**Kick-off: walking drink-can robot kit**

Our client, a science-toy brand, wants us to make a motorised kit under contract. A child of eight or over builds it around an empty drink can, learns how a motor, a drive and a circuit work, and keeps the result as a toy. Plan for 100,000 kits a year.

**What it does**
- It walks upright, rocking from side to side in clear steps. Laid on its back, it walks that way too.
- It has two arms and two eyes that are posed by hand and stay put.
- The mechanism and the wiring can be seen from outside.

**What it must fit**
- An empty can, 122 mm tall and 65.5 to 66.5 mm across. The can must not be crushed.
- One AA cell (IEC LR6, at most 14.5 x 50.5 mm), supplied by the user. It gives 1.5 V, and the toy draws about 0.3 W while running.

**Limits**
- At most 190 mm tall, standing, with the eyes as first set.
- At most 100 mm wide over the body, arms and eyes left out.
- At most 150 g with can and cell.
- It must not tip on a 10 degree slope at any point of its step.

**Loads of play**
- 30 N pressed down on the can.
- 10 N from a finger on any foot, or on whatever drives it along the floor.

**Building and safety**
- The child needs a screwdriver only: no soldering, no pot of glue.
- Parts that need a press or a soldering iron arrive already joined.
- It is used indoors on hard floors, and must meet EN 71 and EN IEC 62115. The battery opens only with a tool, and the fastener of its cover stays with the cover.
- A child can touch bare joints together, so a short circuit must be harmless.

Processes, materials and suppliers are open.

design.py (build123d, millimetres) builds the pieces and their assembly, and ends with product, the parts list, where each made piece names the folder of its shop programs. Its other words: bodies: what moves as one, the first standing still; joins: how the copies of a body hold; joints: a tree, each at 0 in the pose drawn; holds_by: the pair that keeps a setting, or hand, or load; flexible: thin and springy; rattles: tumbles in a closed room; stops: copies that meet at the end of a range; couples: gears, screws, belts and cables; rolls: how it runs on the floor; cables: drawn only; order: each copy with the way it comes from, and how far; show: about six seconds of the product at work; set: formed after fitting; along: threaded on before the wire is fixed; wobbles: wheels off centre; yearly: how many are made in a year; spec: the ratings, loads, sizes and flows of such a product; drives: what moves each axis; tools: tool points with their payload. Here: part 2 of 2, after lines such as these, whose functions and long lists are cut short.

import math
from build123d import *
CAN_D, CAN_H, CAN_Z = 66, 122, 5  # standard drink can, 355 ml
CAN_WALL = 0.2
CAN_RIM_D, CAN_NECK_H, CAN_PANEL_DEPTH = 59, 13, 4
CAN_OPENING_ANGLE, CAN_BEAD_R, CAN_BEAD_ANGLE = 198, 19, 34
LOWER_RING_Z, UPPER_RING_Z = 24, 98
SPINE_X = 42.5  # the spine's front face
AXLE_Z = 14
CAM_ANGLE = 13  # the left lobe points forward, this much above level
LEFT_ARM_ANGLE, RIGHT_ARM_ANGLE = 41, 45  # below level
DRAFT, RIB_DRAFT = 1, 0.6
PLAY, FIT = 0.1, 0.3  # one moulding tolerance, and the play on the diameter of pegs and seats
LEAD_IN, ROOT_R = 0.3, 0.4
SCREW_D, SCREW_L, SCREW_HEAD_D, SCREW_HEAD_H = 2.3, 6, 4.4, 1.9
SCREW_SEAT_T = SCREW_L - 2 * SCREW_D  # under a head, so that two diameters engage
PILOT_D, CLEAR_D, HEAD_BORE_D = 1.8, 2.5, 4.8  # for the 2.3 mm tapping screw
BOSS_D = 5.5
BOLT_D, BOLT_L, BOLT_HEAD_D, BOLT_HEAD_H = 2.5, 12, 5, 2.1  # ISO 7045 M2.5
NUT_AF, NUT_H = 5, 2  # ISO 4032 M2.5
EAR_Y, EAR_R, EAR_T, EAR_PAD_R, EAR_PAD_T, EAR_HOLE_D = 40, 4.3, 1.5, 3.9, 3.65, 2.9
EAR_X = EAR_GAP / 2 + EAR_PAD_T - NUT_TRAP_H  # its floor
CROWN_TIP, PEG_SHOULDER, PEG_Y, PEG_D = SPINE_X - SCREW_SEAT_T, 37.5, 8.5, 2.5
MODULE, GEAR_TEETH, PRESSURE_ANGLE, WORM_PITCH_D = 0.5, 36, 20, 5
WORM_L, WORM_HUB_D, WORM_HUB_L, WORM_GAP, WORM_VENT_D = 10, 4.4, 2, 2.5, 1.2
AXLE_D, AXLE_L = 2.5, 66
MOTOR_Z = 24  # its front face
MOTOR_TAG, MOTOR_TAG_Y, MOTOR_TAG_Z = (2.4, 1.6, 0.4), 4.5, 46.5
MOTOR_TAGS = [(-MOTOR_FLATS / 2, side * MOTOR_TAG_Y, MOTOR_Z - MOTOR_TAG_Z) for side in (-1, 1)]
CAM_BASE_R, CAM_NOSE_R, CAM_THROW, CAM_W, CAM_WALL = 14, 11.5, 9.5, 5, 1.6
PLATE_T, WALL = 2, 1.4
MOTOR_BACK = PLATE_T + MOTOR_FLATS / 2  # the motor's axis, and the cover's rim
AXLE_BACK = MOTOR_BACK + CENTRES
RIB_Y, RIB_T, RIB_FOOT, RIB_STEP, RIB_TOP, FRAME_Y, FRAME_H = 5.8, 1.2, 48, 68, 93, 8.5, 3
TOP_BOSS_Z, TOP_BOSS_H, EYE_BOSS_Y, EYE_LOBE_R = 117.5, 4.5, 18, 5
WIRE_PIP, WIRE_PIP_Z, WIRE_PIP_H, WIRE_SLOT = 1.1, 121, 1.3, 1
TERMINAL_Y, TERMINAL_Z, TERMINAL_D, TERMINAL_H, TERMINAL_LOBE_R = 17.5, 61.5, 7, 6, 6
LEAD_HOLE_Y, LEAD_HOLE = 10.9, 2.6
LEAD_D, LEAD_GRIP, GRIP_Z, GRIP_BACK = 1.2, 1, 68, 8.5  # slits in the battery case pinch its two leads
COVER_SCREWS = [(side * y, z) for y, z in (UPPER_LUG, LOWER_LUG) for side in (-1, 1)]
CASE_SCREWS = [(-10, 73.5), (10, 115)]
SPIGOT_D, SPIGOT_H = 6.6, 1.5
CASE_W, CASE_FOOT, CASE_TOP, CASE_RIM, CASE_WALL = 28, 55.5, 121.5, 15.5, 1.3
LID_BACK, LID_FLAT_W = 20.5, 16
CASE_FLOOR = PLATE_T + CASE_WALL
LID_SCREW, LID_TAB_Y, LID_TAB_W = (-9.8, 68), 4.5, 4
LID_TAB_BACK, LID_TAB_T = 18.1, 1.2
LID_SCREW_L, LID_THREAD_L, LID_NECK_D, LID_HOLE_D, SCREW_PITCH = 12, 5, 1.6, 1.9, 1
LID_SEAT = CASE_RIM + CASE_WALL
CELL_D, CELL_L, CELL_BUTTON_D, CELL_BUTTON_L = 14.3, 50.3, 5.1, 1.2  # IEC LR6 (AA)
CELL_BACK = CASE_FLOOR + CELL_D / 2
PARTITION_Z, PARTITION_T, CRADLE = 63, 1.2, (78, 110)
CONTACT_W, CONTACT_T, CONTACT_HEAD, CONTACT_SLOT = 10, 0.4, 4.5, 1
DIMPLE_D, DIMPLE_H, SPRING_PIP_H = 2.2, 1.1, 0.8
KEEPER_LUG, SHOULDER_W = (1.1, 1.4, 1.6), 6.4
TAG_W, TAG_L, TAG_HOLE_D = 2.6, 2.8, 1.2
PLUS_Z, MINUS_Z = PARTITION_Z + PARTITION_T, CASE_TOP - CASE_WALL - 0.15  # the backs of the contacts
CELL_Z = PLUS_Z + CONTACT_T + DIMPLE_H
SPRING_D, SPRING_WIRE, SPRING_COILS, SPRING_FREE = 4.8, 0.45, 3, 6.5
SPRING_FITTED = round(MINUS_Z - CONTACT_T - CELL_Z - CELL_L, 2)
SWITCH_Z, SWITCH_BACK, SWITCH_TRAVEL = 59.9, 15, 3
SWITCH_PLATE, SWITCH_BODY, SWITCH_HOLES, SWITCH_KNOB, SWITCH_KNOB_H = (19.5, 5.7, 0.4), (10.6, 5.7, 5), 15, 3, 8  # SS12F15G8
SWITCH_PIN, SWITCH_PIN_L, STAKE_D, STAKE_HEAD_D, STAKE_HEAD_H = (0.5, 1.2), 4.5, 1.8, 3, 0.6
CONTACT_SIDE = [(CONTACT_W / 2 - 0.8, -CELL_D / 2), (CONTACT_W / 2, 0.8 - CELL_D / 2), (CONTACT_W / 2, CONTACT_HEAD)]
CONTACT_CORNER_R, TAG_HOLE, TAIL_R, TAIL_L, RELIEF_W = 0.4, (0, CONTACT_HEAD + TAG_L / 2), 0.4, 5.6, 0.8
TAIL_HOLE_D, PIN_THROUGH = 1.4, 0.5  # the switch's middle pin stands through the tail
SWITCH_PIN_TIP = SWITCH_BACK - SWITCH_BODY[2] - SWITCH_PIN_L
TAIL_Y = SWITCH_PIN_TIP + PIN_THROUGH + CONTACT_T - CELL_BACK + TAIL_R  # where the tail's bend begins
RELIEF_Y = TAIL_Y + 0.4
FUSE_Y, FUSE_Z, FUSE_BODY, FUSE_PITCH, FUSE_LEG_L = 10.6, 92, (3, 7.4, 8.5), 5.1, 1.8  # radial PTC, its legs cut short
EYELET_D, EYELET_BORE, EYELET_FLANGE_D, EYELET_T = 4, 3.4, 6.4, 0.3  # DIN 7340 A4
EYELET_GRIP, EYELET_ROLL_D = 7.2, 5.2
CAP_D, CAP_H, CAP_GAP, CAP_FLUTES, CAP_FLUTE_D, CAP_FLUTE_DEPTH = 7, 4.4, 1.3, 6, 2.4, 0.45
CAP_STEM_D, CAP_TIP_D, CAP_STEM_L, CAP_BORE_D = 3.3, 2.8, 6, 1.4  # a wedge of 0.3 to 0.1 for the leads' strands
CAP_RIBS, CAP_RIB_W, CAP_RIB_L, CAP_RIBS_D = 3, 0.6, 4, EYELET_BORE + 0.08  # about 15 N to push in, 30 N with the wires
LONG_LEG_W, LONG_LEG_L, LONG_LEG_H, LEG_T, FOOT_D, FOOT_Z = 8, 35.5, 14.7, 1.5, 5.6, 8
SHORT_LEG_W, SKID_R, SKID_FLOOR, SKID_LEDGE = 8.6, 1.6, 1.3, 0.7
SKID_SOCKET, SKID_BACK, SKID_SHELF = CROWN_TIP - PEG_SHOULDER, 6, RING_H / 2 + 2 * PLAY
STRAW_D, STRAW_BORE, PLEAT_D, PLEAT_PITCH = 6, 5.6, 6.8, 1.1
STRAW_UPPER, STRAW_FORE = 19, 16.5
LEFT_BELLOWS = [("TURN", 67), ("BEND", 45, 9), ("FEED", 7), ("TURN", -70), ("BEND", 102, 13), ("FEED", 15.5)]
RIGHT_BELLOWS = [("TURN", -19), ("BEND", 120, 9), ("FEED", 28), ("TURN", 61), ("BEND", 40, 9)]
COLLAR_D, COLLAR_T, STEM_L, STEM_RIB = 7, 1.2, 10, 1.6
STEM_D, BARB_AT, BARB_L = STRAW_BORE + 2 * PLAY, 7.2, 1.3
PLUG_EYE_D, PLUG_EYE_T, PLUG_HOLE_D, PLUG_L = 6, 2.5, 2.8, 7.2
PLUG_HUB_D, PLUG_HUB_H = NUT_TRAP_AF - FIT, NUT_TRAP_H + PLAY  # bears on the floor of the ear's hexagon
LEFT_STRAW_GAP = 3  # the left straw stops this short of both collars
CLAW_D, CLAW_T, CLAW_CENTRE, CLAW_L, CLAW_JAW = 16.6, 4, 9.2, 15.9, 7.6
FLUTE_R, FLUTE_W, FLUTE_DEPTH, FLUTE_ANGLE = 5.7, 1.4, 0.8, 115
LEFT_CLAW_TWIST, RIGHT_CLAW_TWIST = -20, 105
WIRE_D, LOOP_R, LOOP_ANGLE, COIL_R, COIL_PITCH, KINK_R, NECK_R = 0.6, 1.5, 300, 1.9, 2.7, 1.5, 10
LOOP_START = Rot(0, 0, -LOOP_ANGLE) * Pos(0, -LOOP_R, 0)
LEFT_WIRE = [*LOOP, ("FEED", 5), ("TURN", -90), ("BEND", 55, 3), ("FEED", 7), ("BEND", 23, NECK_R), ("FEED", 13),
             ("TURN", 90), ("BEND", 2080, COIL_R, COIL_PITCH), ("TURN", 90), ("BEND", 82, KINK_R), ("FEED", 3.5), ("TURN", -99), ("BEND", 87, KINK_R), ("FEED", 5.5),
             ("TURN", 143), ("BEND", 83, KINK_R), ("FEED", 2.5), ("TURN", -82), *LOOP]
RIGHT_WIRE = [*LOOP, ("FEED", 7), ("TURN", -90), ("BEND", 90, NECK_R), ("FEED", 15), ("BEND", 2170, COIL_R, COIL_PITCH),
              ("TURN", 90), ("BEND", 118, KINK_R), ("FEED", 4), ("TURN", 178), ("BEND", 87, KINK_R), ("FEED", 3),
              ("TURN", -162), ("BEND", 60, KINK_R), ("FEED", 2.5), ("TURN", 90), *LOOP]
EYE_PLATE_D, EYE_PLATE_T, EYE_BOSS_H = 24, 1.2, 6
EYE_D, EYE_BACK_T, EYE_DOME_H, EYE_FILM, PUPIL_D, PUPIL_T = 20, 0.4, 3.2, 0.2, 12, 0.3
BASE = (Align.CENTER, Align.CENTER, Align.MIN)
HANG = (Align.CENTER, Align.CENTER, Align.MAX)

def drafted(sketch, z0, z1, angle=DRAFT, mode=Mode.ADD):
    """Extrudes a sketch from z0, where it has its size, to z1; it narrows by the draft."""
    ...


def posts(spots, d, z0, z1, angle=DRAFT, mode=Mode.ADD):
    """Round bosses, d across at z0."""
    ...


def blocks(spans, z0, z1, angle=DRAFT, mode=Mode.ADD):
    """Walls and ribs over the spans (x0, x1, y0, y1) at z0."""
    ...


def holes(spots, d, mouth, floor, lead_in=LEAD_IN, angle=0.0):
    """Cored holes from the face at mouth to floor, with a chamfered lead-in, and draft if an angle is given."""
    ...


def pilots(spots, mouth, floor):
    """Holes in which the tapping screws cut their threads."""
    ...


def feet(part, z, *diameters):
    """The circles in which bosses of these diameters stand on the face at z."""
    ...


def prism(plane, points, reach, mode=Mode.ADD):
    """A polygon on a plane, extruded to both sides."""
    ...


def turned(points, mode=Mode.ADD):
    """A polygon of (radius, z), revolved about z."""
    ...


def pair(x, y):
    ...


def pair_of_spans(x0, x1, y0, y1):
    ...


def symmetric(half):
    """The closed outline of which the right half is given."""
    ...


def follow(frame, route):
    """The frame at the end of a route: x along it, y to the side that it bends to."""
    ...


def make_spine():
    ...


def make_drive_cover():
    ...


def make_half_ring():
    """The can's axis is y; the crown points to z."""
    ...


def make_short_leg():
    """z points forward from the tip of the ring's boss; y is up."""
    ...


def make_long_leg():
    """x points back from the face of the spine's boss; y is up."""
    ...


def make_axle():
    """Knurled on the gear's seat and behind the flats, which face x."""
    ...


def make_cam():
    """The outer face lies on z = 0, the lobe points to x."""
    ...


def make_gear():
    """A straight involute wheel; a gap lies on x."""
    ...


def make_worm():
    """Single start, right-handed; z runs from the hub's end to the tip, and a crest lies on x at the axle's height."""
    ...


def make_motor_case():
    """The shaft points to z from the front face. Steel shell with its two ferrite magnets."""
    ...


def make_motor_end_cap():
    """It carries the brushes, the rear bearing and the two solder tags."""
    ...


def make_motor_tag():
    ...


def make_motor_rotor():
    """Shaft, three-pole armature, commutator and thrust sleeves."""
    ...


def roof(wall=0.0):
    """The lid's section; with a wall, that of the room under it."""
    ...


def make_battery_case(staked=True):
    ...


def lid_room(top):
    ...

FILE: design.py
def make_battery_lid():
    half, top, inside = CASE_W / 2, CASE_TOP - CASE_WALL - FIT, LID_BACK - CASE_WALL
    with BuildPart() as lid:
        blocks([(-CASE_W, CASE_W, CASE_FOOT, top)], CASE_RIM, LID_BACK)
        prism(Plane.XZ, roof(), 2 * top, Mode.INTERSECT)
        add(lid_room(top + 5), mode=Mode.SUBTRACT)
        # lips inside the case's walls, ribs over the cell, and the two tabs
        blocks(pair_of_spans(half - CASE_WALL - 1.4, half - CASE_WALL - 2 * PLAY, *CRADLE), CASE_RIM + 1.5, CASE_RIM - 1.3)
        blocks([(-4, 4, z - RIB_T / 2, z + RIB_T / 2) for z in CRADLE], inside, CELL_BACK + CELL_D / 2 + FIT + PLAY)
        with Locations(*[(x, y, LID_TAB_BACK) for x, y in pair(LID_TAB_Y, top - 3)]):
            Box(LID_TAB_W, 3 + FIT + CASE_WALL - PLAY, LID_TAB_T, align=(Align.CENTER, Align.MIN, Align.MIN))
        # sunk seat of the screw
        with BuildPart() as seat:
            posts([LID_SCREW], 7.2, LID_BACK, CASE_RIM)
            prism(Plane.XZ, roof(), 2 * top, Mode.INTERSECT)
        posts([LID_SCREW], HEAD_BORE_D + PLAY, LID_BACK, LID_SEAT, mode=Mode.SUBTRACT)
        holes([LID_SCREW], LID_HOLE_D, LID_SEAT, CASE_RIM)
        with BuildSketch(Plane.XY.offset(inside)):  # slot for the switch's knob, long enough to unhook the lid
            with Locations((0, SWITCH_Z + CASE_WALL / 2)):
                RectangleRounded(SWITCH_KNOB + SWITCH_TRAVEL + 1, SWITCH_KNOB + CASE_WALL + 0.8, 0.5)
        extrude(amount=CASE_WALL, mode=Mode.SUBTRACT)
    return lid.part


def contact_plate(outline, dimple_h, tag_hole=None):
    """A contact in the flat, with the dimple that meets the cell's button or centres the spring."""
    with BuildSketch(mode=Mode.PRIVATE) as blank:
        Polygon(*outline, align=None)
        fillet([v for v in blank.vertices() if abs(v.X) > TAG_W / 2 + RELIEF_W + PLAY or v.Y > 0], CONTACT_CORNER_R)
        if tag_hole:
            with Locations(tag_hole):
                Circle(TAG_HOLE_D / 2, mode=Mode.SUBTRACT)
    extrude(blank.sketch, CONTACT_T, dir=(0, 0, 1))
    for z, mode in ((CONTACT_T, Mode.ADD), (0, Mode.SUBTRACT)):
        with Locations((0, 0, z)):
            Cone(DIMPLE_D / 2 + dimple_h, DIMPLE_D / 2, dimple_h, align=BASE, mode=mode)


MINUS_OUTLINE = symmetric([*CONTACT_SIDE[:2], (CONTACT_W / 2, 0), (SHOULDER_W / 2, 0), (SHOULDER_W / 2, CONTACT_HEAD),
                           (TAG_W / 2, CONTACT_HEAD), (TAG_W / 2, CONTACT_HEAD + TAG_L)])


def make_minus_contact():
    with BuildPart() as contact:
        contact_plate(MINUS_OUTLINE, SPRING_PIP_H, TAG_HOLE)
    return contact.part


def make_plus_contact():
    """Its tail is bent back through the partition, and takes the switch's middle pin in a hole."""
    edge = TAG_W / 2 + RELIEF_W
    with BuildPart() as contact:
        contact_plate(symmetric([(TAG_W / 2, TAIL_Y), (TAG_W / 2, RELIEF_Y), (edge, RELIEF_Y), (edge, -CELL_D / 2), *CONTACT_SIDE]), DIMPLE_H)
        with BuildSketch(Plane.YZ):
            with Locations((TAIL_Y, -TAIL_R)):
                Circle(TAIL_R + CONTACT_T)
                Circle(TAIL_R, mode=Mode.SUBTRACT)
                Rectangle(2, 2, align=(Align.MAX, Align.MIN), mode=Mode.INTERSECT)
            with Locations((TAIL_Y - TAIL_R, -TAIL_R)):
                Rectangle(CONTACT_T, TAIL_L, align=Align.MAX)
        extrude(amount=TAG_W / 2, both=True)
        with Locations((0, TAIL_Y - TAIL_R, SWITCH_Z - PLUS_Z)):
            Cylinder(TAIL_HOLE_D / 2, 2 * CONTACT_T, rotation=(90, 0, 0), mode=Mode.SUBTRACT)
    return contact.part


def make_cell_spring():
    with BuildPart() as spring:
        Cylinder(SPRING_D / 2, SPRING_FITTED, align=BASE)
        Cylinder(SPRING_D / 2 - SPRING_WIRE, SPRING_FITTED, align=BASE, mode=Mode.SUBTRACT)
    return spring.part


def make_cell():
    body = CELL_L - CELL_BUTTON_L
    with BuildPart() as cell:
        Cylinder(CELL_D / 2, body, align=BASE)
        chamfer(cell.edges().filter_by(GeomType.CIRCLE), 0.4)
        Cylinder(CELL_BUTTON_D / 2, CELL_L, align=BASE)
    return cell.part


def make_switch_body():
    """The underside of the mounting plate lies on z = 0."""
    with BuildPart() as switch:
        Box(*SWITCH_PLATE, align=BASE)
        Box(*SWITCH_BODY, align=HANG)
        with Locations((0, 0, -SWITCH_BODY[2])):
            with GridLocations(SWITCH_TRAVEL, 0, 3, 1):
                Box(*SWITCH_PIN, SWITCH_PIN_L, align=HANG)
        Box(SWITCH_KNOB + SWITCH_TRAVEL + 3, SWITCH_KNOB + 1.2, 2.1, align=HANG, mode=Mode.SUBTRACT)
        Box(SWITCH_KNOB + SWITCH_TRAVEL, SWITCH_KNOB + PLAY, 1, align=BASE, mode=Mode.SUBTRACT)
        holes(pair(SWITCH_HOLES / 2, 0), STAKE_D + 2 * PLAY, 1, 0, 0)
    return switch.part


def make_switch_slider():
    with BuildPart() as slider:
        Box(SWITCH_KNOB, SWITCH_KNOB, SWITCH_PLATE[2] + SWITCH_KNOB_H, align=BASE)
        chamfer(slider.edges().group_by(Axis.Z)[-1], LEAD_IN)
        with Locations(*[(x, 0, SWITCH_PLATE[2] + SWITCH_KNOB_H) for x in (-0.5, 0.5)]):  # grooves for the finger
            Box(0.4, SWITCH_KNOB, 0.5, mode=Mode.SUBTRACT)
        with Locations((0, 0, -1.05)):
            Box(SWITCH_KNOB + 2.8, SWITCH_KNOB + 1.1, 2)
        Box(SWITCH_KNOB, SWITCH_KNOB, 1, align=HANG)
    return slider.part


def make_fuse():
    with BuildPart() as fuse:
        Box(*FUSE_BODY, align=BASE)
        fillet(fuse.edges().filter_by(Axis.Z), 1)
        with Locations((0, 0, FUSE_BODY[2])):
            with GridLocations(0, FUSE_PITCH, 1, 2):
                Cylinder(0.25, FUSE_LEG_L, align=BASE)
    return fuse.part


def make_eyelet():
    """As set: its end is rolled over behind the spine."""
    with BuildPart() as eyelet:
        Cylinder(EYELET_D / 2, EYELET_GRIP, align=BASE)
        Cylinder(EYELET_FLANGE_D / 2, EYELET_T, align=HANG)
        with Locations((0, 0, EYELET_GRIP)):
            Cylinder(EYELET_ROLL_D / 2, EYELET_T, align=BASE)
        holes([(0, 0)], EYELET_BORE, -EYELET_T, EYELET_GRIP + EYELET_T)
    return eyelet.part


def make_terminal_cap():
    """The tapered, hollow stem wedges two bare wire ends against the eyelet; three narrow ribs beside them hold it there."""
    crest = CAP_RIBS_D / 2 - CAP_RIB_W / 2
    with BuildPart() as ribs:
        with PolarLocations(crest, CAP_RIBS):
            Cylinder(CAP_RIB_W / 2, CAP_STEM_L, align=BASE)
        turned([(0, 0), (CAP_D / 2, 0), (CAP_RIBS_D / 2 + PLAY, CAP_RIB_L - 0.5), (CAP_TIP_D / 2 - PLAY, CAP_STEM_L - LEAD_IN), (0, CAP_STEM_L - LEAD_IN)], Mode.INTERSECT)
    with BuildPart() as cap:
        posts([(0, 0)], CAP_D, 0, -CAP_H)
        fillet(cap.edges().group_by(Axis.Z)[0], 0.8)
        flutes = PolarLocations(CAP_D / 2 + CAP_FLUTE_D / 2 - CAP_FLUTE_DEPTH, CAP_FLUTES, 180 / CAP_FLUTES)
        posts([flute.position for flute in flutes], CAP_FLUTE_D, -CAP_H, 0, mode=Mode.SUBTRACT)
        turned([(0, 0), (CAP_STEM_D / 2, 0), (CAP_TIP_D / 2, CAP_STEM_L - LEAD_IN), (CAP_TIP_D / 2 - LEAD_IN, CAP_STEM_L), (0, CAP_STEM_L)])
        add(ribs.part)
        holes([(0, 0)], CAP_BORE_D, CAP_STEM_L, -2, 0, RIB_DRAFT)
    return cap.part


# ---------------------------------------------------------------- arms
def stem():
    """A collar that ends at x = 0, and beyond it a cross-ribbed stem whose round barb stretches a straw's bore."""
    radius = STEM_D / 2
    with BuildPart(mode=Mode.PRIVATE) as body:
        blocks([(-COLLAR_T, 0, -COLLAR_D, COLLAR_D), (-COLLAR_T, STEM_L + 1, -STEM_RIB / 2, STEM_RIB / 2),
                (BARB_AT, BARB_AT + BARB_L, -COLLAR_D, COLLAR_D)], 0, COLLAR_D / 2)
        blocks([(-COLLAR_T / 2, STEM_L + 1, -COLLAR_D, COLLAR_D)], 0, STEM_RIB / 2)
        mirror(about=Plane.XY)
        with BuildSketch():
            Polygon((-COLLAR_T, 0), (STEM_L, 0), (STEM_L, radius - 0.6), (BARB_AT + BARB_L + PLAY, radius), (0, radius), (0, COLLAR_D / 2), (-COLLAR_T, COLLAR_D / 2), align=None)
        revolve(axis=Axis.X, mode=Mode.INTERSECT)
    return body.part


def make_straw_plug():
    """The eye turns on the clamp bolt, about z."""
    with BuildPart() as plug:
        with BuildSketch():
            Circle(PLUG_EYE_D / 2)
            Rectangle(PLUG_L - COLLAR_T / 2, PLUG_EYE_D, align=(Align.MIN, Align.CENTER))
        extrude(amount=PLUG_EYE_T / 2, both=True)
        posts([(0, 0)], PLUG_HUB_D, -PLUG_EYE_T / 2, -PLUG_EYE_T / 2 - PLUG_HUB_H)
        for mouth in (PLUG_EYE_T / 2, -PLUG_EYE_T / 2 - PLUG_HUB_H):
            holes([(0, 0)], PLUG_HOLE_D, mouth, 0, 0)
        prism(Plane.XZ, [(EAR_R + 0.4, -PLUG_EYE_T / 2), (PLUG_L - COLLAR_T / 2, -2.8), (PLUG_L - COLLAR_T / 2, 2.8), (EAR_R + 0.4, PLUG_EYE_T / 2)], STEM_RIB / 2 - PLAY)
        add(Pos(PLUG_L, 0, 0) * stem())
    return plug.part


def make_claw():
    """The jaws open toward -x."""
    with BuildPart() as claw:
        with Locations((-CLAW_CENTRE, 0)):
            Cylinder(CLAW_D / 2, CLAW_T)
        fillet(claw.edges().filter_by(GeomType.CIRCLE), 1.3)
        with BuildSketch():
            SlotCenterPoint((-CLAW_L, 0), (-CLAW_CENTRE, 0), CLAW_JAW)
            with Locations((-CLAW_L, 0)):
                Rectangle(CLAW_D, CLAW_D, align=(Align.MAX, Align.CENTER))
        extrude(amount=CLAW_T, both=True, mode=Mode.SUBTRACT)
        with BuildSketch(mode=Mode.PRIVATE) as flute:
            SlotArc(Edge.make_circle(FLUTE_R, Plane((-CLAW_CENTRE, 0, 0)), -FLUTE_ANGLE, FLUTE_ANGLE), FLUTE_W)
        for side in (-1, 1):
            drafted(flute.sketch, side * CLAW_T / 2, side * (CLAW_T / 2 - FLUTE_DEPTH), 10, Mode.SUBTRACT)
        add(stem())
    return claw.part


def straw_route(bellows):
    return [("FEED", STRAW_UPPER), *bellows, ("FEED", STRAW_FORE)]


def make_straw(bellows):
    """A bendy straw that starts along x."""
    frame, pleats = Pos(STRAW_UPPER, 0, 0), []
    for word, size, *arc in bellows:
        if word != "TURN":
            steps = 2 * round((math.radians(size) * arc[0] if arc else size) / PLEAT_PITCH)
            pleats += [(follow(frame, [(word, size * k / steps, *arc)]), PLEAT_D if k % 2 else STRAW_D) for k in range(steps)]
        frame = follow(frame, [(word, size, *arc)])
    stations = [(Pos(), STRAW_D), *pleats, (frame, STRAW_D), (frame * Pos(STRAW_FORE, 0, 0), STRAW_D)]
    with BuildPart() as straw:
        for less, mode in ((0, Mode.ADD), (STRAW_D - STRAW_BORE, Mode.SUBTRACT)):
            side, sections = Vector(0, 1, 0), []
            for place, d in stations:
                here = Plane(place)
                side = (side - here.x_dir * side.dot(here.x_dir)).normalized()
                sections.append(Wire.make_circle((d - less) / 2, Plane(here.origin, side, here.x_dir)))
            add(Solid.make_loft(sections, ruled=True), mode=mode, clean=False)
    return straw.part


def make_left_straw():
    return make_straw(LEFT_BELLOWS)


def make_right_straw():
    return make_straw(RIGHT_BELLOWS)


# ---------------------------------------------------------------- eyes
def make_eye_wire(route):
    """The lower loop lies about z, and the stalk leaves it along x."""
    frame = LOOP_START
    with BuildPart() as wire:
        for move in route:
            word, size, *arc = move
            if word == "FEED":
                path = Edge.make_line((0, 0, 0), (size, 0, 0))
            elif len(arc) == 2:
                path = Pos(0, arc[0], 0) * Rot(0, 0, -90) * Edge.make_helix(arc[1], arc[1] * size / 360, arc[0])
            elif arc:
                path = Edge.make_circle(arc[0], Plane((0, arc[0], 0), (0, -1, 0)), 0, size)
            if word != "TURN":
                sweep(frame * Face(Wire.make_circle(WIRE_D / 2, Plane.YZ)), frame * path, is_frenet=True, clean=False)
            frame = follow(frame, [move])
    return wire.part


def make_left_eye_wire():
    return make_eye_wire(LEFT_WIRE)


def make_right_eye_wire():
    return make_eye_wire(RIGHT_WIRE)


def make_eye_plate():
    """The boss's end, which seats the wire's loop, lies on z = 0."""
    with BuildPart() as plate:
        posts([(0, 0)], EYE_PLATE_D, EYE_BOSS_H, EYE_BOSS_H + EYE_PLATE_T)
        fillet(plate.edges().group_by(Axis.Z)[-1], 0.5)
        posts([(0, 0)], BOSS_D, EYE_BOSS_H, 0)
        fillet(feet(plate, EYE_BOSS_H, BOSS_D), ROOT_R)
        pilots([(0, 0)], 0, EYE_BOSS_H + 0.2)
    return plate.part


def make_eye_back():
    with BuildPart() as back:
        Cylinder(EYE_D / 2, EYE_BACK_T, align=BASE)
    return back.part


def make_eye_dome():
    with BuildPart() as dome:
        for film, mode in ((0, Mode.ADD), (EYE_FILM, Mode.SUBTRACT)):
            r, h = EYE_D / 2 - film, EYE_DOME_H - film
            with BuildSketch(Plane.XZ):
                with BuildLine():
                    Polyline((0, h), (0, 0), (r, 0), (r, 1))
                    TangentArc((0, h), (r, 1), tangent=(1, 0))
                make_face()
            revolve(axis=Axis.Z, mode=mode)
    return dome.part


def make_pupil():
    with BuildPart() as pupil:
        Cylinder(PUPIL_D / 2, PUPIL_T, align=BASE)
    return pupil.part


# ---------------------------------------------------------------- can and fasteners
def make_can():
    """Domed foot, neck, seamed rim and a lid whose tab is pulled off."""
    r, rim, panel = CAN_D / 2, CAN_RIM_D / 2, CAN_H - CAN_PANEL_DEPTH
    with BuildSketch(Plane.XZ) as section:
        with BuildLine():
            side = FilletPolyline((22, 3), (22.8, 0), (25, 0), (27, 3.5), (r, 8), (r, CAN_H - CAN_NECK_H),
                                  (rim - 0.1, CAN_H - 7), (rim - 1.1, CAN_H - 2.8), (rim, CAN_H - 2.6), (rim, CAN_H), (rim - 1.4, CAN_H),
                                  (rim - 2.6, panel - 2), (rim - 3.8, panel - 2), (rim - 4.2, panel), (0, panel),
                                  radius=[0.8, 1.2, 4, 3, 5, 6, 0.3, 0.4, 0.6, 0.6, 0.4, 0.4, 0.5])
            TangentArc((0, 10), side @ 0, tangent=(1, 0))
            mirror(about=Plane.YZ)
        make_face()
        offset(amount=-CAN_WALL, mode=Mode.SUBTRACT)
        split(bisect_by=Plane.YZ)
    with BuildPart() as can:
        revolve(section.sketch, Axis.Z)
        with BuildSketch(Plane.XY.offset(panel - 1)) as opening:
            Polygon((-2, 0), (21.5, -10.5), (21.5, 10.5), align=None)
            fillet(opening.vertices().group_by(Axis.X)[-1], 5)
            fillet(opening.vertices().sort_by(Axis.X)[0], 1.6)
        extrude(amount=2, mode=Mode.SUBTRACT)
        with BuildSketch(Plane.XY.offset(panel)):  # two beads
            for middle in (180 - CAN_BEAD_ANGLE, 180 + CAN_BEAD_ANGLE):
                SlotArc(Edge.make_circle(CAN_BEAD_R, Plane.XY, middle - 11, middle + 11), 2)
        extrude(amount=0.5)
    return can.part


def cross_head(d, h):
    """A pan head on z = 0 with its cross recess."""
    with BuildPart(mode=Mode.PRIVATE) as head:
        Cylinder(d / 2, h, align=BASE)
        fillet(head.edges().group_by(Axis.Z)[-1], 0.55 * h)
        for plane in (Plane.XZ, Plane.YZ):
            prism(plane, symmetric([(0.08 * d, 0.3 * h), (0.28 * d, h)]), 0.06 * d, Mode.SUBTRACT)
    return head.part


def make_screw():
    with BuildPart() as screw:
        turned([(0, 0), (0, -SCREW_L), (0.25, -SCREW_L), (SCREW_D / 2, 0.8 * SCREW_D - SCREW_L), (SCREW_D / 2, 0)])
        add(cross_head(SCREW_HEAD_D, SCREW_HEAD_H))
    return screw.part


def make_lid_screw():
    """Necked under its head, and blunt."""
    r, neck, thread = SCREW_D / 2, LID_NECK_D / 2, LID_THREAD_L - LID_SCREW_L
    with BuildPart() as screw:
        turned([(0, 0), (0, -LID_SCREW_L), (neck, -LID_SCREW_L), (r, r - neck - LID_SCREW_L), (r, thread), (neck, thread), (neck, 0)])
        add(cross_head(SCREW_HEAD_D, SCREW_HEAD_H))
    return screw.part


def make_bolt():
    with BuildPart() as bolt:
        Cylinder(BOLT_D / 2, BOLT_L, align=HANG)
        chamfer(bolt.edges().group_by(Axis.Z)[0], LEAD_IN)
        add(cross_head(BOLT_HEAD_D, BOLT_HEAD_H))
    return bolt.part


def make_nut():
    with BuildPart() as nut:
        with BuildSketch():
            RegularPolygon(NUT_AF / 2, 6, major_radius=False)
        extrude(amount=NUT_H)
        turned([(BOLT_D / 2, 0), (NUT_AF / 2, 0), (NUT_AF / 2 + 0.5, 0.4), (NUT_AF / 2 + 0.5, NUT_H - 0.4), (NUT_AF / 2, NUT_H), (BOLT_D / 2, NUT_H)], Mode.INTERSECT)
    return nut.part


# ---------------------------------------------------------------- places
X, Y, Z = Vector(1, 0, 0), Vector(0, 1, 0), Vector(0, 0, 1)
BACK = Plane.YZ.offset(SPINE_X).location  # the frame of the spine and of what it carries
MOTOR_X, AXLE_X, CELL_X = SPINE_X + MOTOR_BACK, SPINE_X + AXLE_BACK, SPINE_X + CELL_BACK
SHOULDER_X = -EAR_X - PLUG_HUB_H - PLUG_EYE_T / 2
MOTOR = Plane((MOTOR_X, 0, MOTOR_Z), X, -Z).location
LOBE = (-X).rotate(Axis.Y, CAM_ANGLE)
SWITCH = BACK * Pos(0, SWITCH_Z, SWITCH_BACK)
SHORT_LEG = Plane((-CROWN_TIP, 0, LOWER_RING_Z), -Y, -X).location
LONG_LEG = Plane((SPINE_X - TOP_BOSS_H, 0, TOP_BOSS_Z), X, -Y).location
LEFT_PLUG = Plane((SHOULDER_X, -EAR_Y, UPPER_RING_Z), (-Y).rotate(Axis.X, LEFT_ARM_ANGLE), -X).location
RIGHT_PLUG = Plane((SHOULDER_X, EAR_Y, UPPER_RING_Z), Y.rotate(Axis.X, -RIGHT_ARM_ANGLE), -X).location
LEFT_STRAW = LEFT_PLUG * Pos(PLUG_L + LEFT_STRAW_GAP, 0, 0) * Rot(90, 0, 0)
RIGHT_STRAW = RIGHT_PLUG * Pos(PLUG_L, 0, 0) * Rot(90, 0, 0)
LEFT_CLAW = follow(LEFT_STRAW, straw_route(LEFT_BELLOWS)) * Pos(LEFT_STRAW_GAP, 0, 0) * Rot(LEFT_CLAW_TWIST, 0, 180)
RIGHT_CLAW = follow(RIGHT_STRAW, straw_route(RIGHT_BELLOWS)) * Rot(RIGHT_CLAW_TWIST, 0, 180)
LEFT_STALK = Plane((SPINE_X + PLATE_T + WIRE_D / 2, -EYE_BOSS_Y, TOP_BOSS_Z), Z, X).location
RIGHT_STALK = Plane((SPINE_X + PLATE_T + WIRE_D / 2, EYE_BOSS_Y, TOP_BOSS_Z), Y, X).location


def eye_frame(stalk, route):
    """On the front of a wire's upper loop: z looks forward, y is up."""
    loop = Plane(follow(stalk * LOOP_START, route) * Pos(0, LOOP_R, 0))
    gaze = loop.z_dir if loop.z_dir.X < 0 else -loop.z_dir
    return Plane(loop.origin + gaze * WIRE_D / 2, Z.cross(gaze), gaze).location


EYES = [eye_frame(LEFT_STALK, LEFT_WIRE), eye_frame(RIGHT_STALK, RIGHT_WIRE)]
EYE_FACE = EYE_BOSS_H + EYE_PLATE_T

# ---------------------------------------------------------------- finishes, bought units and leads
SMOKE = "#45443a clear plastic"
FRONT, REAR, UP = [-1, 0, 0], [1, 0, 0], [0, 0, 1]
MOTOR_NAME = "130 DC motor with knurled shaft, 1.5 V 0.2 A, 0.45 A stalled, 4000 rpm"
SWITCH_NAME = "slide switch SS12F15G8, 0.5 A 50 V"
EYE_NAME = "self-adhesive moving eye 20 mm"
STRAW_NAME = "bendy drinking straw 6 mm, trimmed"
KNOCK = 10  # newtons, a child's finger
LEFT_SWING, RIGHT_SWING = [-56, 138], [-52, 142]  # each plug swings until it meets the ring; near the ends its straw bends aside on the can


def moulded(folder, finish=SMOKE, material="ABS"):  # the ABS is the transparent grade, MABS
    return {"folder": folder, "material": material, "finish": finish}


def copies(name, first, last):
    return [f"{name}-{n}" for n in range(first, last + 1)]


def put(names, way, travel):
    return {"put": names, "from": list(way), "travel": travel}


def axis_of(place, name="z_dir"):
    return getattr(Plane(place), name)


def lead(colour, *stops):
    """A lead through points of the spine's frame: across, up and back, each with its heading."""
    return {"d": LEAD_D, "finish": f"{colour} plastic",
            "through": [["chassis", [SPINE_X + back, y, z], [db, dy, dz]] for (y, z, back), (dy, dz, db) in stops]}


UNDER_CAP = -TERMINAL_H - EYELET_T - CAP_GAP / 2
FUSE_TIP = CASE_FLOOR + FUSE_BODY[2] + FUSE_LEG_L - LEAD_D / 2


def motor_lead(colour, side):
    return lead(colour, ((side * MOTOR_TAG_Y, MOTOR_TAG_Z, 0.8), (0, 0, -1)), ((side * MOTOR_TAG_Y, MOTOR_TAG_Z, -2.5), (0, 0, -1)),
                ((side * 6, 42, -7), (side * 0.35, -1, -0.1)), ((side * 11.3, 37.5, -7.3), (side, 0, 0)),
                ((side * 16, 44, -7.2), (side * 0.1, 1, 0)), ((side * 16.5, TERMINAL_Z - 2.3, UNDER_CAP), (0, 1, 0)))


if __name__ == "__main__":
    ring, cam, plug, claw = make_half_ring(), make_cam(), make_straw_plug(), make_claw()
    screw, bolt, nut, eyelet, cap = make_screw(), make_bolt(), make_nut(), make_eyelet(), make_terminal_cap()
    eye_plate, eye_back, eye_dome, pupil = make_eye_plate(), make_eye_back(), make_eye_dome(), make_pupil()
    ring_heights, terminals = (LOWER_RING_Z, UPPER_RING_Z), pair(TERMINAL_Y, TERMINAL_Z)
    assembly = Compound(children=[
        BACK * make_spine(),  # Spine-1
        BACK * make_drive_cover(),  # Drive cover-1
        *[Plane((0, 0, z), Y * way, X * way).location * ring for way in (1, -1) for z in ring_heights],  # Half ring
        SHORT_LEG * make_short_leg(),  # Short leg-1
        LONG_LEG * make_long_leg(),  # Long leg-1
        Location((0, 0, CAN_Z), (0, 0, CAN_OPENING_ANGLE)) * make_can(),  # Can-1
        MOTOR * make_motor_case(),  # Motor case-1
        MOTOR * make_motor_end_cap(),  # Motor end cap-1
        *[MOTOR * Pos(spot) * make_motor_tag() for spot in MOTOR_TAGS],  # Motor tag
        MOTOR * make_motor_rotor(),  # Motor rotor-1
        MOTOR * Pos(0, 0, WORM_GAP) * make_worm(),  # Worm-1
        Plane((AXLE_X, 0, AXLE_Z), LOBE, Y).location * make_axle(),  # Axle-1
        Plane((AXLE_X, 0, AXLE_Z), -X, Y).location * make_gear(),  # Gear-1
        *[Plane((AXLE_X, -way * AXLE_L / 2, AXLE_Z), LOBE * way, Y * way).location * cam for way in (1, -1)],  # Cam
        BACK * make_battery_case(),  # Battery case-1
        BACK * make_battery_lid(),  # Battery lid-1
        Plane((CELL_X, 0, PLUS_Z), -Y, Z).location * make_plus_contact(),  # Plus contact-1
        Plane((CELL_X, 0, MINUS_Z), Y, -Z).location * make_minus_contact(),  # Minus contact-1
        Pos(CELL_X, 0, CELL_Z + CELL_L) * make_cell_spring(),  # Cell spring-1
        Plane((CELL_X, 0, CELL_Z + CELL_L), X, -Z).location * make_cell(),  # Cell-1
        SWITCH * make_switch_body(),  # Switch body-1
        SWITCH * Pos(SWITCH_TRAVEL / 2, 0, 0) * make_switch_slider(),  # Switch slider-1
        BACK * Pos(FUSE_Y, FUSE_Z, CASE_FLOOR) * make_fuse(),  # Fuse-1
        *[BACK * Pos(y, z, -TERMINAL_H) * eyelet for y, z in terminals],  # Eyelet
        *[BACK * Pos(y, z, -TERMINAL_H - EYELET_T - CAP_GAP) * cap for y, z in terminals],  # Terminal cap
        *[place * plug for place in (LEFT_PLUG, RIGHT_PLUG)],  # Straw plug
        LEFT_STRAW * make_left_straw(),  # Left straw-1
        RIGHT_STRAW * make_right_straw(),  # Right straw-1
        *[place * claw for place in (LEFT_CLAW, RIGHT_CLAW)],  # Claw
        LEFT_STALK * make_left_eye_wire(),  # Left eye wire-1
        RIGHT_STALK * make_right_eye_wire(),  # Right eye wire-1
        *[eye * eye_plate for eye in EYES],  # Eye plate
        *[eye * Pos(0, 0, EYE_FACE) * eye_back for eye in EYES],  # Eye back
        *[eye * Pos(0, 0, EYE_FACE + EYE_BACK_T) * eye_dome for eye in EYES],  # Eye dome
        *[eye * Pos(0, PUPIL_D / 2 + EYE_FILM - EYE_D / 2, EYE_FACE + EYE_BACK_T) * pupil for eye in EYES],  # Pupil
        *[BACK * Pos(0, z, 0) * screw for z in ring_heights],  # Screw
        *[BACK * Pos(y, z, CASE_FLOOR - SPIGOT_H) * screw for y, z in CASE_SCREWS],  # Screw
        *[BACK * Pos(y, z, MOTOR_BACK) * screw for y, z in COVER_SCREWS],  # Screw
        LONG_LEG * Plane((-SCREW_SEAT_T, 0, 0), Y, -X).location * screw,  # Screw-9
        SHORT_LEG * Pos(0, 0, SKID_FLOOR) * screw,  # Screw-10
        *[stalk * Pos(0, 0, WIRE_D / 2) * screw for stalk in (LEFT_STALK, RIGHT_STALK)],  # Screw
        *[eye * Location((0, 0, -WIRE_D), (180, 0, 0)) * screw for eye in EYES],  # Screw
        BACK * Pos(*LID_SCREW, LID_SEAT) * make_lid_screw(),  # Lid screw-1
        *[Plane((x, y, z), Z, -X).location * bolt for x, z in ((-EAR_X, LOWER_RING_Z), (SHOULDER_X - PLUG_EYE_T / 2, UPPER_RING_Z)) for y in (-EAR_Y, EAR_Y)],  # Bolt
        *[Plane((EAR_X, y, z), Z, X).location * nut for z in ring_heights for y in (-EAR_Y, EAR_Y)],  # Nut
    ])

product = {
    "name": "Tin can robot",
    "yearly": 100000,
    "pieces": {
        "Spine": moulded("spine"),
        "Drive cover": moulded("drive_cover"),
        "Half ring": moulded("half_ring", "clear"),
        "Short leg": moulded("short_leg"),
        "Long leg": moulded("long_leg"),
        "Cam": moulded("cam"),
        "Gear": moulded("gear", "white plastic", "acetal (POM)"),
        "Worm": moulded("worm", "white plastic", "PA6"),  # nylon swells in damp air, so it is the smaller of the pair
        "Battery case": {**moulded("battery_case", "clear"), "set": True},
        "Battery lid": moulded("battery_lid", "clear"),
        "Terminal cap": moulded("terminal_cap", "#dcdcd8 plastic", "PP"),
        "Straw plug": moulded("straw_plug"),
        "Claw": moulded("claw"),
        "Eye plate": moulded("eye_plate", "#d5dadd plastic"),

        "Axle": {"folder": "axle", "material": "cold-heading steel C10C", "finish": "nickel"},
        "Plus contact": {"folder": "plus_contact", "material": "brass C260", "finish": "nickel"},
        "Minus contact": {"folder": "minus_contact", "material": "brass C260", "finish": "nickel"},
        "Cell spring": {"folder": "cell_spring", "material": "spring steel", "finish": "nickel"},
        "Left eye wire": {"folder": "left_eye_wire", "material": "galvanised steel DX51D", "finish": "zinc steel"},
        "Right eye wire": {"folder": "right_eye_wire", "material": "galvanised steel DX51D", "finish": "zinc steel"},
        "Can": {"bought": "empty drink can 66 x 122", "material": "aluminium", "finish": "aluminium", "grams": 14},
        "Cell": {"bought": "CELL AA", "finish": "#70757a plastic", "grams": 23},
        "Motor case": {"bought": MOTOR_NAME, "material": "steel", "finish": "zinc steel", "grams": 10},
        "Motor end cap": {"bought": MOTOR_NAME, "material": "PA6", "finish": "#e8e6dc plastic", "grams": 1.5},
        "Motor tag": {"bought": MOTOR_NAME, "material": "brass", "finish": "brass", "grams": 0.01},
        "Motor rotor": {"bought": MOTOR_NAME, "material": "steel", "finish": "steel", "grams": 5.5},
        "Switch body": {"bought": SWITCH_NAME, "material": "steel", "finish": "blackened steel", "grams": 0.8},
        "Switch slider": {"bought": SWITCH_NAME, "material": "acetal (POM)", "finish": "black plastic", "grams": 0.2},
        "Fuse": {"bought": "resettable fuse, radial PTC, 0.9 A hold, 30 V", "finish": "#d9b13b plastic", "grams": 0.3},
        "Eyelet": {"bought": "eyelet DIN 7340 A4 x 0.3 x 8", "material": "brass", "finish": "nickel", "grams": 0.3, "set": True},
        "Left straw": {"bought": STRAW_NAME, "material": "PP", "finish": "#0873c4 plastic", "grams": 0.4, "flexible": True},
        "Right straw": {"bought": STRAW_NAME, "material": "PP", "finish": "#0873c4 plastic", "grams": 0.4, "flexible": True},
        "Eye back": {"bought": EYE_NAME, "material": "PVC", "finish": "white plastic", "grams": 0.2},
        "Eye dome": {"bought": EYE_NAME, "material": "PET", "finish": "clear", "grams": 0.1},
        "Pupil": {"bought": EYE_NAME, "material": "PVC", "finish": "black plastic", "grams": 0.05, "rattles": True},
        "Screw": {"bought": f"TAPPING {SCREW_D}x{SCREW_L}", "material": "steel", "finish": "nickel"},
        "Lid screw": {"bought": f"captive tapping screw {SCREW_D} x {LID_SCREW_L}, necked, pan head", "material": "steel", "finish": "nickel",
                      "threads": [{"male": True, "d": SCREW_D, "pitch": -SCREW_PITCH, "from": [0, 0, LID_THREAD_L - LID_SCREW_L], "to": [0, 0, -LID_SCREW_L]}]},
        "Bolt": {"bought": f"ISO7045 M{BOLT_D}x{BOLT_L} with locking patch", "material": "steel", "finish": "nickel"},
        "Nut": {"bought": f"ISO4032 M{BOLT_D}", "material": "steel", "finish": "nickel"},
    },
    "bodies": {
        "chassis": ["Spine-1"],
        "axle": ["Axle-1", "Gear-1", "Cam-1", "Cam-2"],
        "rotor": ["Motor rotor-1", "Worm-1"],
        "left arm": ["Straw plug-1", "Left straw-1", "Claw-1"],
        "right arm": ["Straw plug-2", "Right straw-1", "Claw-2"],
        "slider": ["Switch slider-1"],
    },
    "joins": [
        *[[wheel, "Axle-1", "press"] for wheel in ("Gear-1", "Cam-1", "Cam-2")],
        ["Worm-1", "Motor rotor-1", "press"],
        *[[half, "Can-1", "clamp"] for half in copies("Half ring", 3, 4)],
        ["Cell spring-1", "Minus contact-1", "solder"],
        ["Plus contact-1", "Switch body-1", "solder"],
        *[["Battery case-1", held, "stake"] for held in ("Switch body-1", "Minus contact-1")],
        ["Fuse-1", "Battery case-1", "glue"],
        *[[f"Eyelet-{n}", "Spine-1", "stake"] for n in (1, 2)],
        *[[f"Terminal cap-{n}", f"Eyelet-{n}", "press"] for n in (1, 2)],
        *[[f"{end}-{n}", f"{side} straw-1", "press"] for n, side in ((1, "Left"), (2, "Right")) for end in ("Straw plug", "Claw")],
        *[[f"Eye back-{n}", f"Eye plate-{n}", "glue"] for n in (1, 2)],
    ],
    # Each shoulder holds by the friction of its clamp bolt, which pulls against the closed ears; a locking patch keeps it from turning in the trapped nut.
    "joints": [
        {"name": "axle", "type": "hinge", "on": "chassis", "moves": "axle", "at": [AXLE_X, 0, AXLE_Z], "axis": [0, -1, 0]},
        {"name": "motor", "type": "hinge", "on": "chassis", "moves": "rotor", "at": [MOTOR_X, 0, MOTOR_Z], "axis": UP},
        {"name": "left shoulder", "type": "hinge", "on": "chassis", "moves": "left arm", "at": [SHOULDER_X, -EAR_Y, UPPER_RING_Z],
         "axis": FRONT, "range": LEFT_SWING, "holds_by": ["Bolt-3", "Straw plug-1"]},
        {"name": "right shoulder", "type": "hinge", "on": "chassis", "moves": "right arm", "at": [SHOULDER_X, EAR_Y, UPPER_RING_Z],
         "axis": REAR, "range": RIGHT_SWING, "holds_by": ["Bolt-4", "Straw plug-2"]},
        {"name": "switch", "type": "slide", "on": "chassis", "moves": "slider", "at": [SPINE_X + SWITCH_BACK, 0, SWITCH_Z],
         "axis": [0, -1, 0], "range": [0, SWITCH_TRAVEL], "holds_by": ["Switch body-1", "Switch slider-1"]},
    ],
    "stops": [{"joint": "switch", "at": end, "between": ["Switch slider-1", "Switch body-1"]} for end in (0, SWITCH_TRAVEL)],
    "couples": [{"follows": "motor", "drive": "axle", "ratio": GEAR_TEETH, "between": ["Worm-1", "Gear-1"]}],
    # The motor gives 1.2 mN m stalled, 0.4 for good and 4000 rpm free; 36:1, and 35% through the greased worm.
    # Walking takes 3 mN m on average, and 7 while a lobe lifts its side.
    "drives": [{"joint": "axle", "by": ["Motor case-1", "Motor rotor-1"], "rated": 0.005, "peak": 0.015, "speed": 667, "brake": False}],
    "tools": [{"on": f"Claw-{n}", "at": (place * Pos(-CLAW_CENTRE, 0, 0)).position, "payload_kg": 0} for n, place in ((1, LEFT_CLAW), (2, RIGHT_CLAW))],
    "rolls": {"along": FRONT, "wheels": [["axle", "Cam-1"], ["axle", "Cam-2"]], "driven_by": "axle", "wobbles": True},
    # One rail: 1.5 V from the AA cell, 0.2 A running and 0.45 A stalled, on 26 AWG leads. There is no driver, brake or sensor.
    # Cell plus - plus contact - switch (the only stop) - red lead - left eyelet - black lead - motor
    # - red lead - right eyelet - black lead - fuse (0.9 A) - black link - minus contact - spring - cell minus.
    # The leads end at the eyelets' mouths; their bare ends go on beside the caps' stems
    "cables": [
        lead("red", ((-SWITCH_TRAVEL, SWITCH_Z - 0.6, SWITCH_PIN_TIP + 0.3), (0, -1, 0)), ((-SWITCH_TRAVEL, CASE_FOOT, SWITCH_PIN_TIP + 0.3), (0, -1, 0)),
             ((-6.7, 51.8, 5.5), (-1, 0, 0)), ((-14, 51.4, 4.8), (-1, -0.35, 0)), ((-18.3, 47, 3.5), (-0.4, -1, -0.6)),
             ((-19.6, 43.8, -1.5), (0, 0, -1)), ((-18.7, 49.5, -6.7), (0.1, 1, -0.1)), ((-18.4, TERMINAL_Z - 2.3, UNDER_CAP), (0, 1, 0))),
        lead("black", ((TAG_W / 2, MINUS_Z - 0.8, CELL_BACK + TAG_HOLE[1]), (1, 0, 0)), ((6, 114.5, 15.8), (0, -1, -0.1)),
             ((10.2, 102, FUSE_TIP), (0.15, -1, 0)), ((FUSE_Y, FUSE_Z + FUSE_PITCH / 2, FUSE_TIP), (0, -1, 0))),
        lead("black", ((FUSE_Y, FUSE_Z - FUSE_PITCH / 2, FUSE_TIP), (0, -1, 0)), ((LEAD_HOLE_Y, GRIP_Z + 3, GRIP_BACK), (0, -1, 0)),
             ((LEAD_HOLE_Y, GRIP_Z - 2, GRIP_BACK), (0, -1, 0)), ((LEAD_HOLE_Y, TERMINAL_Z, 4), (0, 0, -1)),
             ((LEAD_HOLE_Y, TERMINAL_Z, -2.7), (0, 0, -1)), ((TERMINAL_Y - 2.3, TERMINAL_Z, UNDER_CAP), (1, 0, 0))),
        motor_lead("black", -1),
        motor_lead("red", 1),
    ],
    "order": [
        {"put": ["Spine-1"]},
        put(copies("Eyelet", 1, 2), FRONT, 10),
        put(copies("Half ring", 1, 2), FRONT, 30),
        put(copies("Screw", 1, 2), REAR, 30),
        {"group": "sprung contact", "steps": [{"put": ["Minus contact-1"]}, put(["Cell spring-1"], [0, 0, -1], 8)]},
        # The plus contact and the red lead are soldered to the switch through the floor's window, before the case goes on the spine.
        {"group": "battery case", "steps": [{"put": ["Battery case-1"]}, put(["Plus contact-1"], REAR, 20), put(["@sprung contact"], REAR, 20),
                                            put(["Switch body-1", "Switch slider-1"], REAR, 20), put(["Fuse-1"], REAR, 20)]},
        put(["@battery case"], REAR, 25),
        put(copies("Screw", 3, 4), REAR, 30),
        {"group": "motor", "steps": [{"put": ["Motor case-1", "Motor end cap-1", *copies("Motor tag", 1, 2), "Motor rotor-1"]}, put(["Worm-1"], [0, 0, -1], 12)]},
        put(["@motor"], REAR, 30),
        {"group": "axle", "steps": [{"put": ["Axle-1"]}, put(["Gear-1"], [0, -1, 0], 40), put(["Cam-1"], [0, -1, 0], 10), put(["Cam-2"], [0, 1, 0], 10)]},
        put(["@axle"], REAR, 25),
        put(["Drive cover-1"], REAR, 35),
        put(copies("Screw", 5, 8), REAR, 30),
        put(copies("Terminal cap", 1, 2), FRONT, 10),
        put(["Long leg-1"], FRONT, 40),
        put(["Screw-9"], FRONT, 10),
        put(["Can-1"], FRONT, 40),
        put(copies("Half ring", 3, 4), FRONT, 40),
        put(copies("Straw plug", 1, 2), FRONT, 10),
        put(copies("Nut", 1, 4), REAR, 8),
        put(copies("Bolt", 1, 4), FRONT, 15),
        put(["Short leg-1"], FRONT, 10),
        put(["Screw-10"], FRONT, 10),
        put(["Left straw-1"], axis_of(LEFT_STRAW, "x_dir"), STEM_L + 1),
        put(["Right straw-1"], axis_of(RIGHT_STRAW, "x_dir"), STEM_L + 1),
        put(["Claw-1"], -axis_of(LEFT_CLAW, "x_dir"), STEM_L + 1),
        put(["Claw-2"], -axis_of(RIGHT_CLAW, "x_dir"), STEM_L + 1),
        *[step for n, side in ((1, "Left"), (2, "Right")) for step in (
            {"group": f"eye {n}", "steps": [{"put": [f"Eye plate-{n}"]}, put([f"{side} eye wire-1"], -axis_of(EYES[n - 1]), 10),
                                            put([f"Screw-{12 + n}"], -axis_of(EYES[n - 1]), 8),
                                            put([f"Eye back-{n}", f"Eye dome-{n}", f"Pupil-{n}"], axis_of(EYES[n - 1]), 8)]},
            {"put": [f"@eye {n}"], "path": [[WIRE_PIP_H + FIT, 0, 0], [0, 0, 30]]},
            put([f"Screw-{10 + n}"], REAR, 25))],
        put(["Cell-1"], REAR, 20),
        {"put": ["Battery lid-1"], "path": [[0, 0, -CASE_WALL - PLAY], [15, 0, 0]]},
        put(["Lid screw-1"], REAR, 18),
    ],
    "show": [
        {"move": {"left shoulder": 85, "right shoulder": 85}, "seconds": 0.8},
        {"move": {"switch": SWITCH_TRAVEL}, "seconds": 0.3},
        {"move": {"axle": 5 * 360}, "seconds": 3.5, "steady": True},
        {"move": {"switch": 0}, "seconds": 0.3},
        {"move": {"left shoulder": 0, "right shoulder": 0}, "seconds": 0.8},
    ],
    "spec": {"grams": 116, "volts": 1.5, "watts": 0.3,  # the mass with can and cell, and the loads of play, are estimates
             "loads": [{"on": "Can-1", "newtons": 30, "way": [0, 0, -1]},
                       *[{"on": "Long leg-1", "newtons": KNOCK, "way": way, "at": (LONG_LEG * Pos(LONG_LEG_L, FOOT_Z, 0)).position} for way in (UP, [0, 1, 0])],
                       {"on": "Short leg-1", "newtons": KNOCK, "way": REAR, "at": [SKID_BACK - CROWN_TIP, 0, SKID_R]},
                       {"on": "Cam-1", "newtons": KNOCK, "way": [0, 1, 0], "at": Vector(AXLE_X, -AXLE_L / 2, AXLE_Z) + LOBE * (CAM_THROW + CAM_NOSE_R)}]},
}
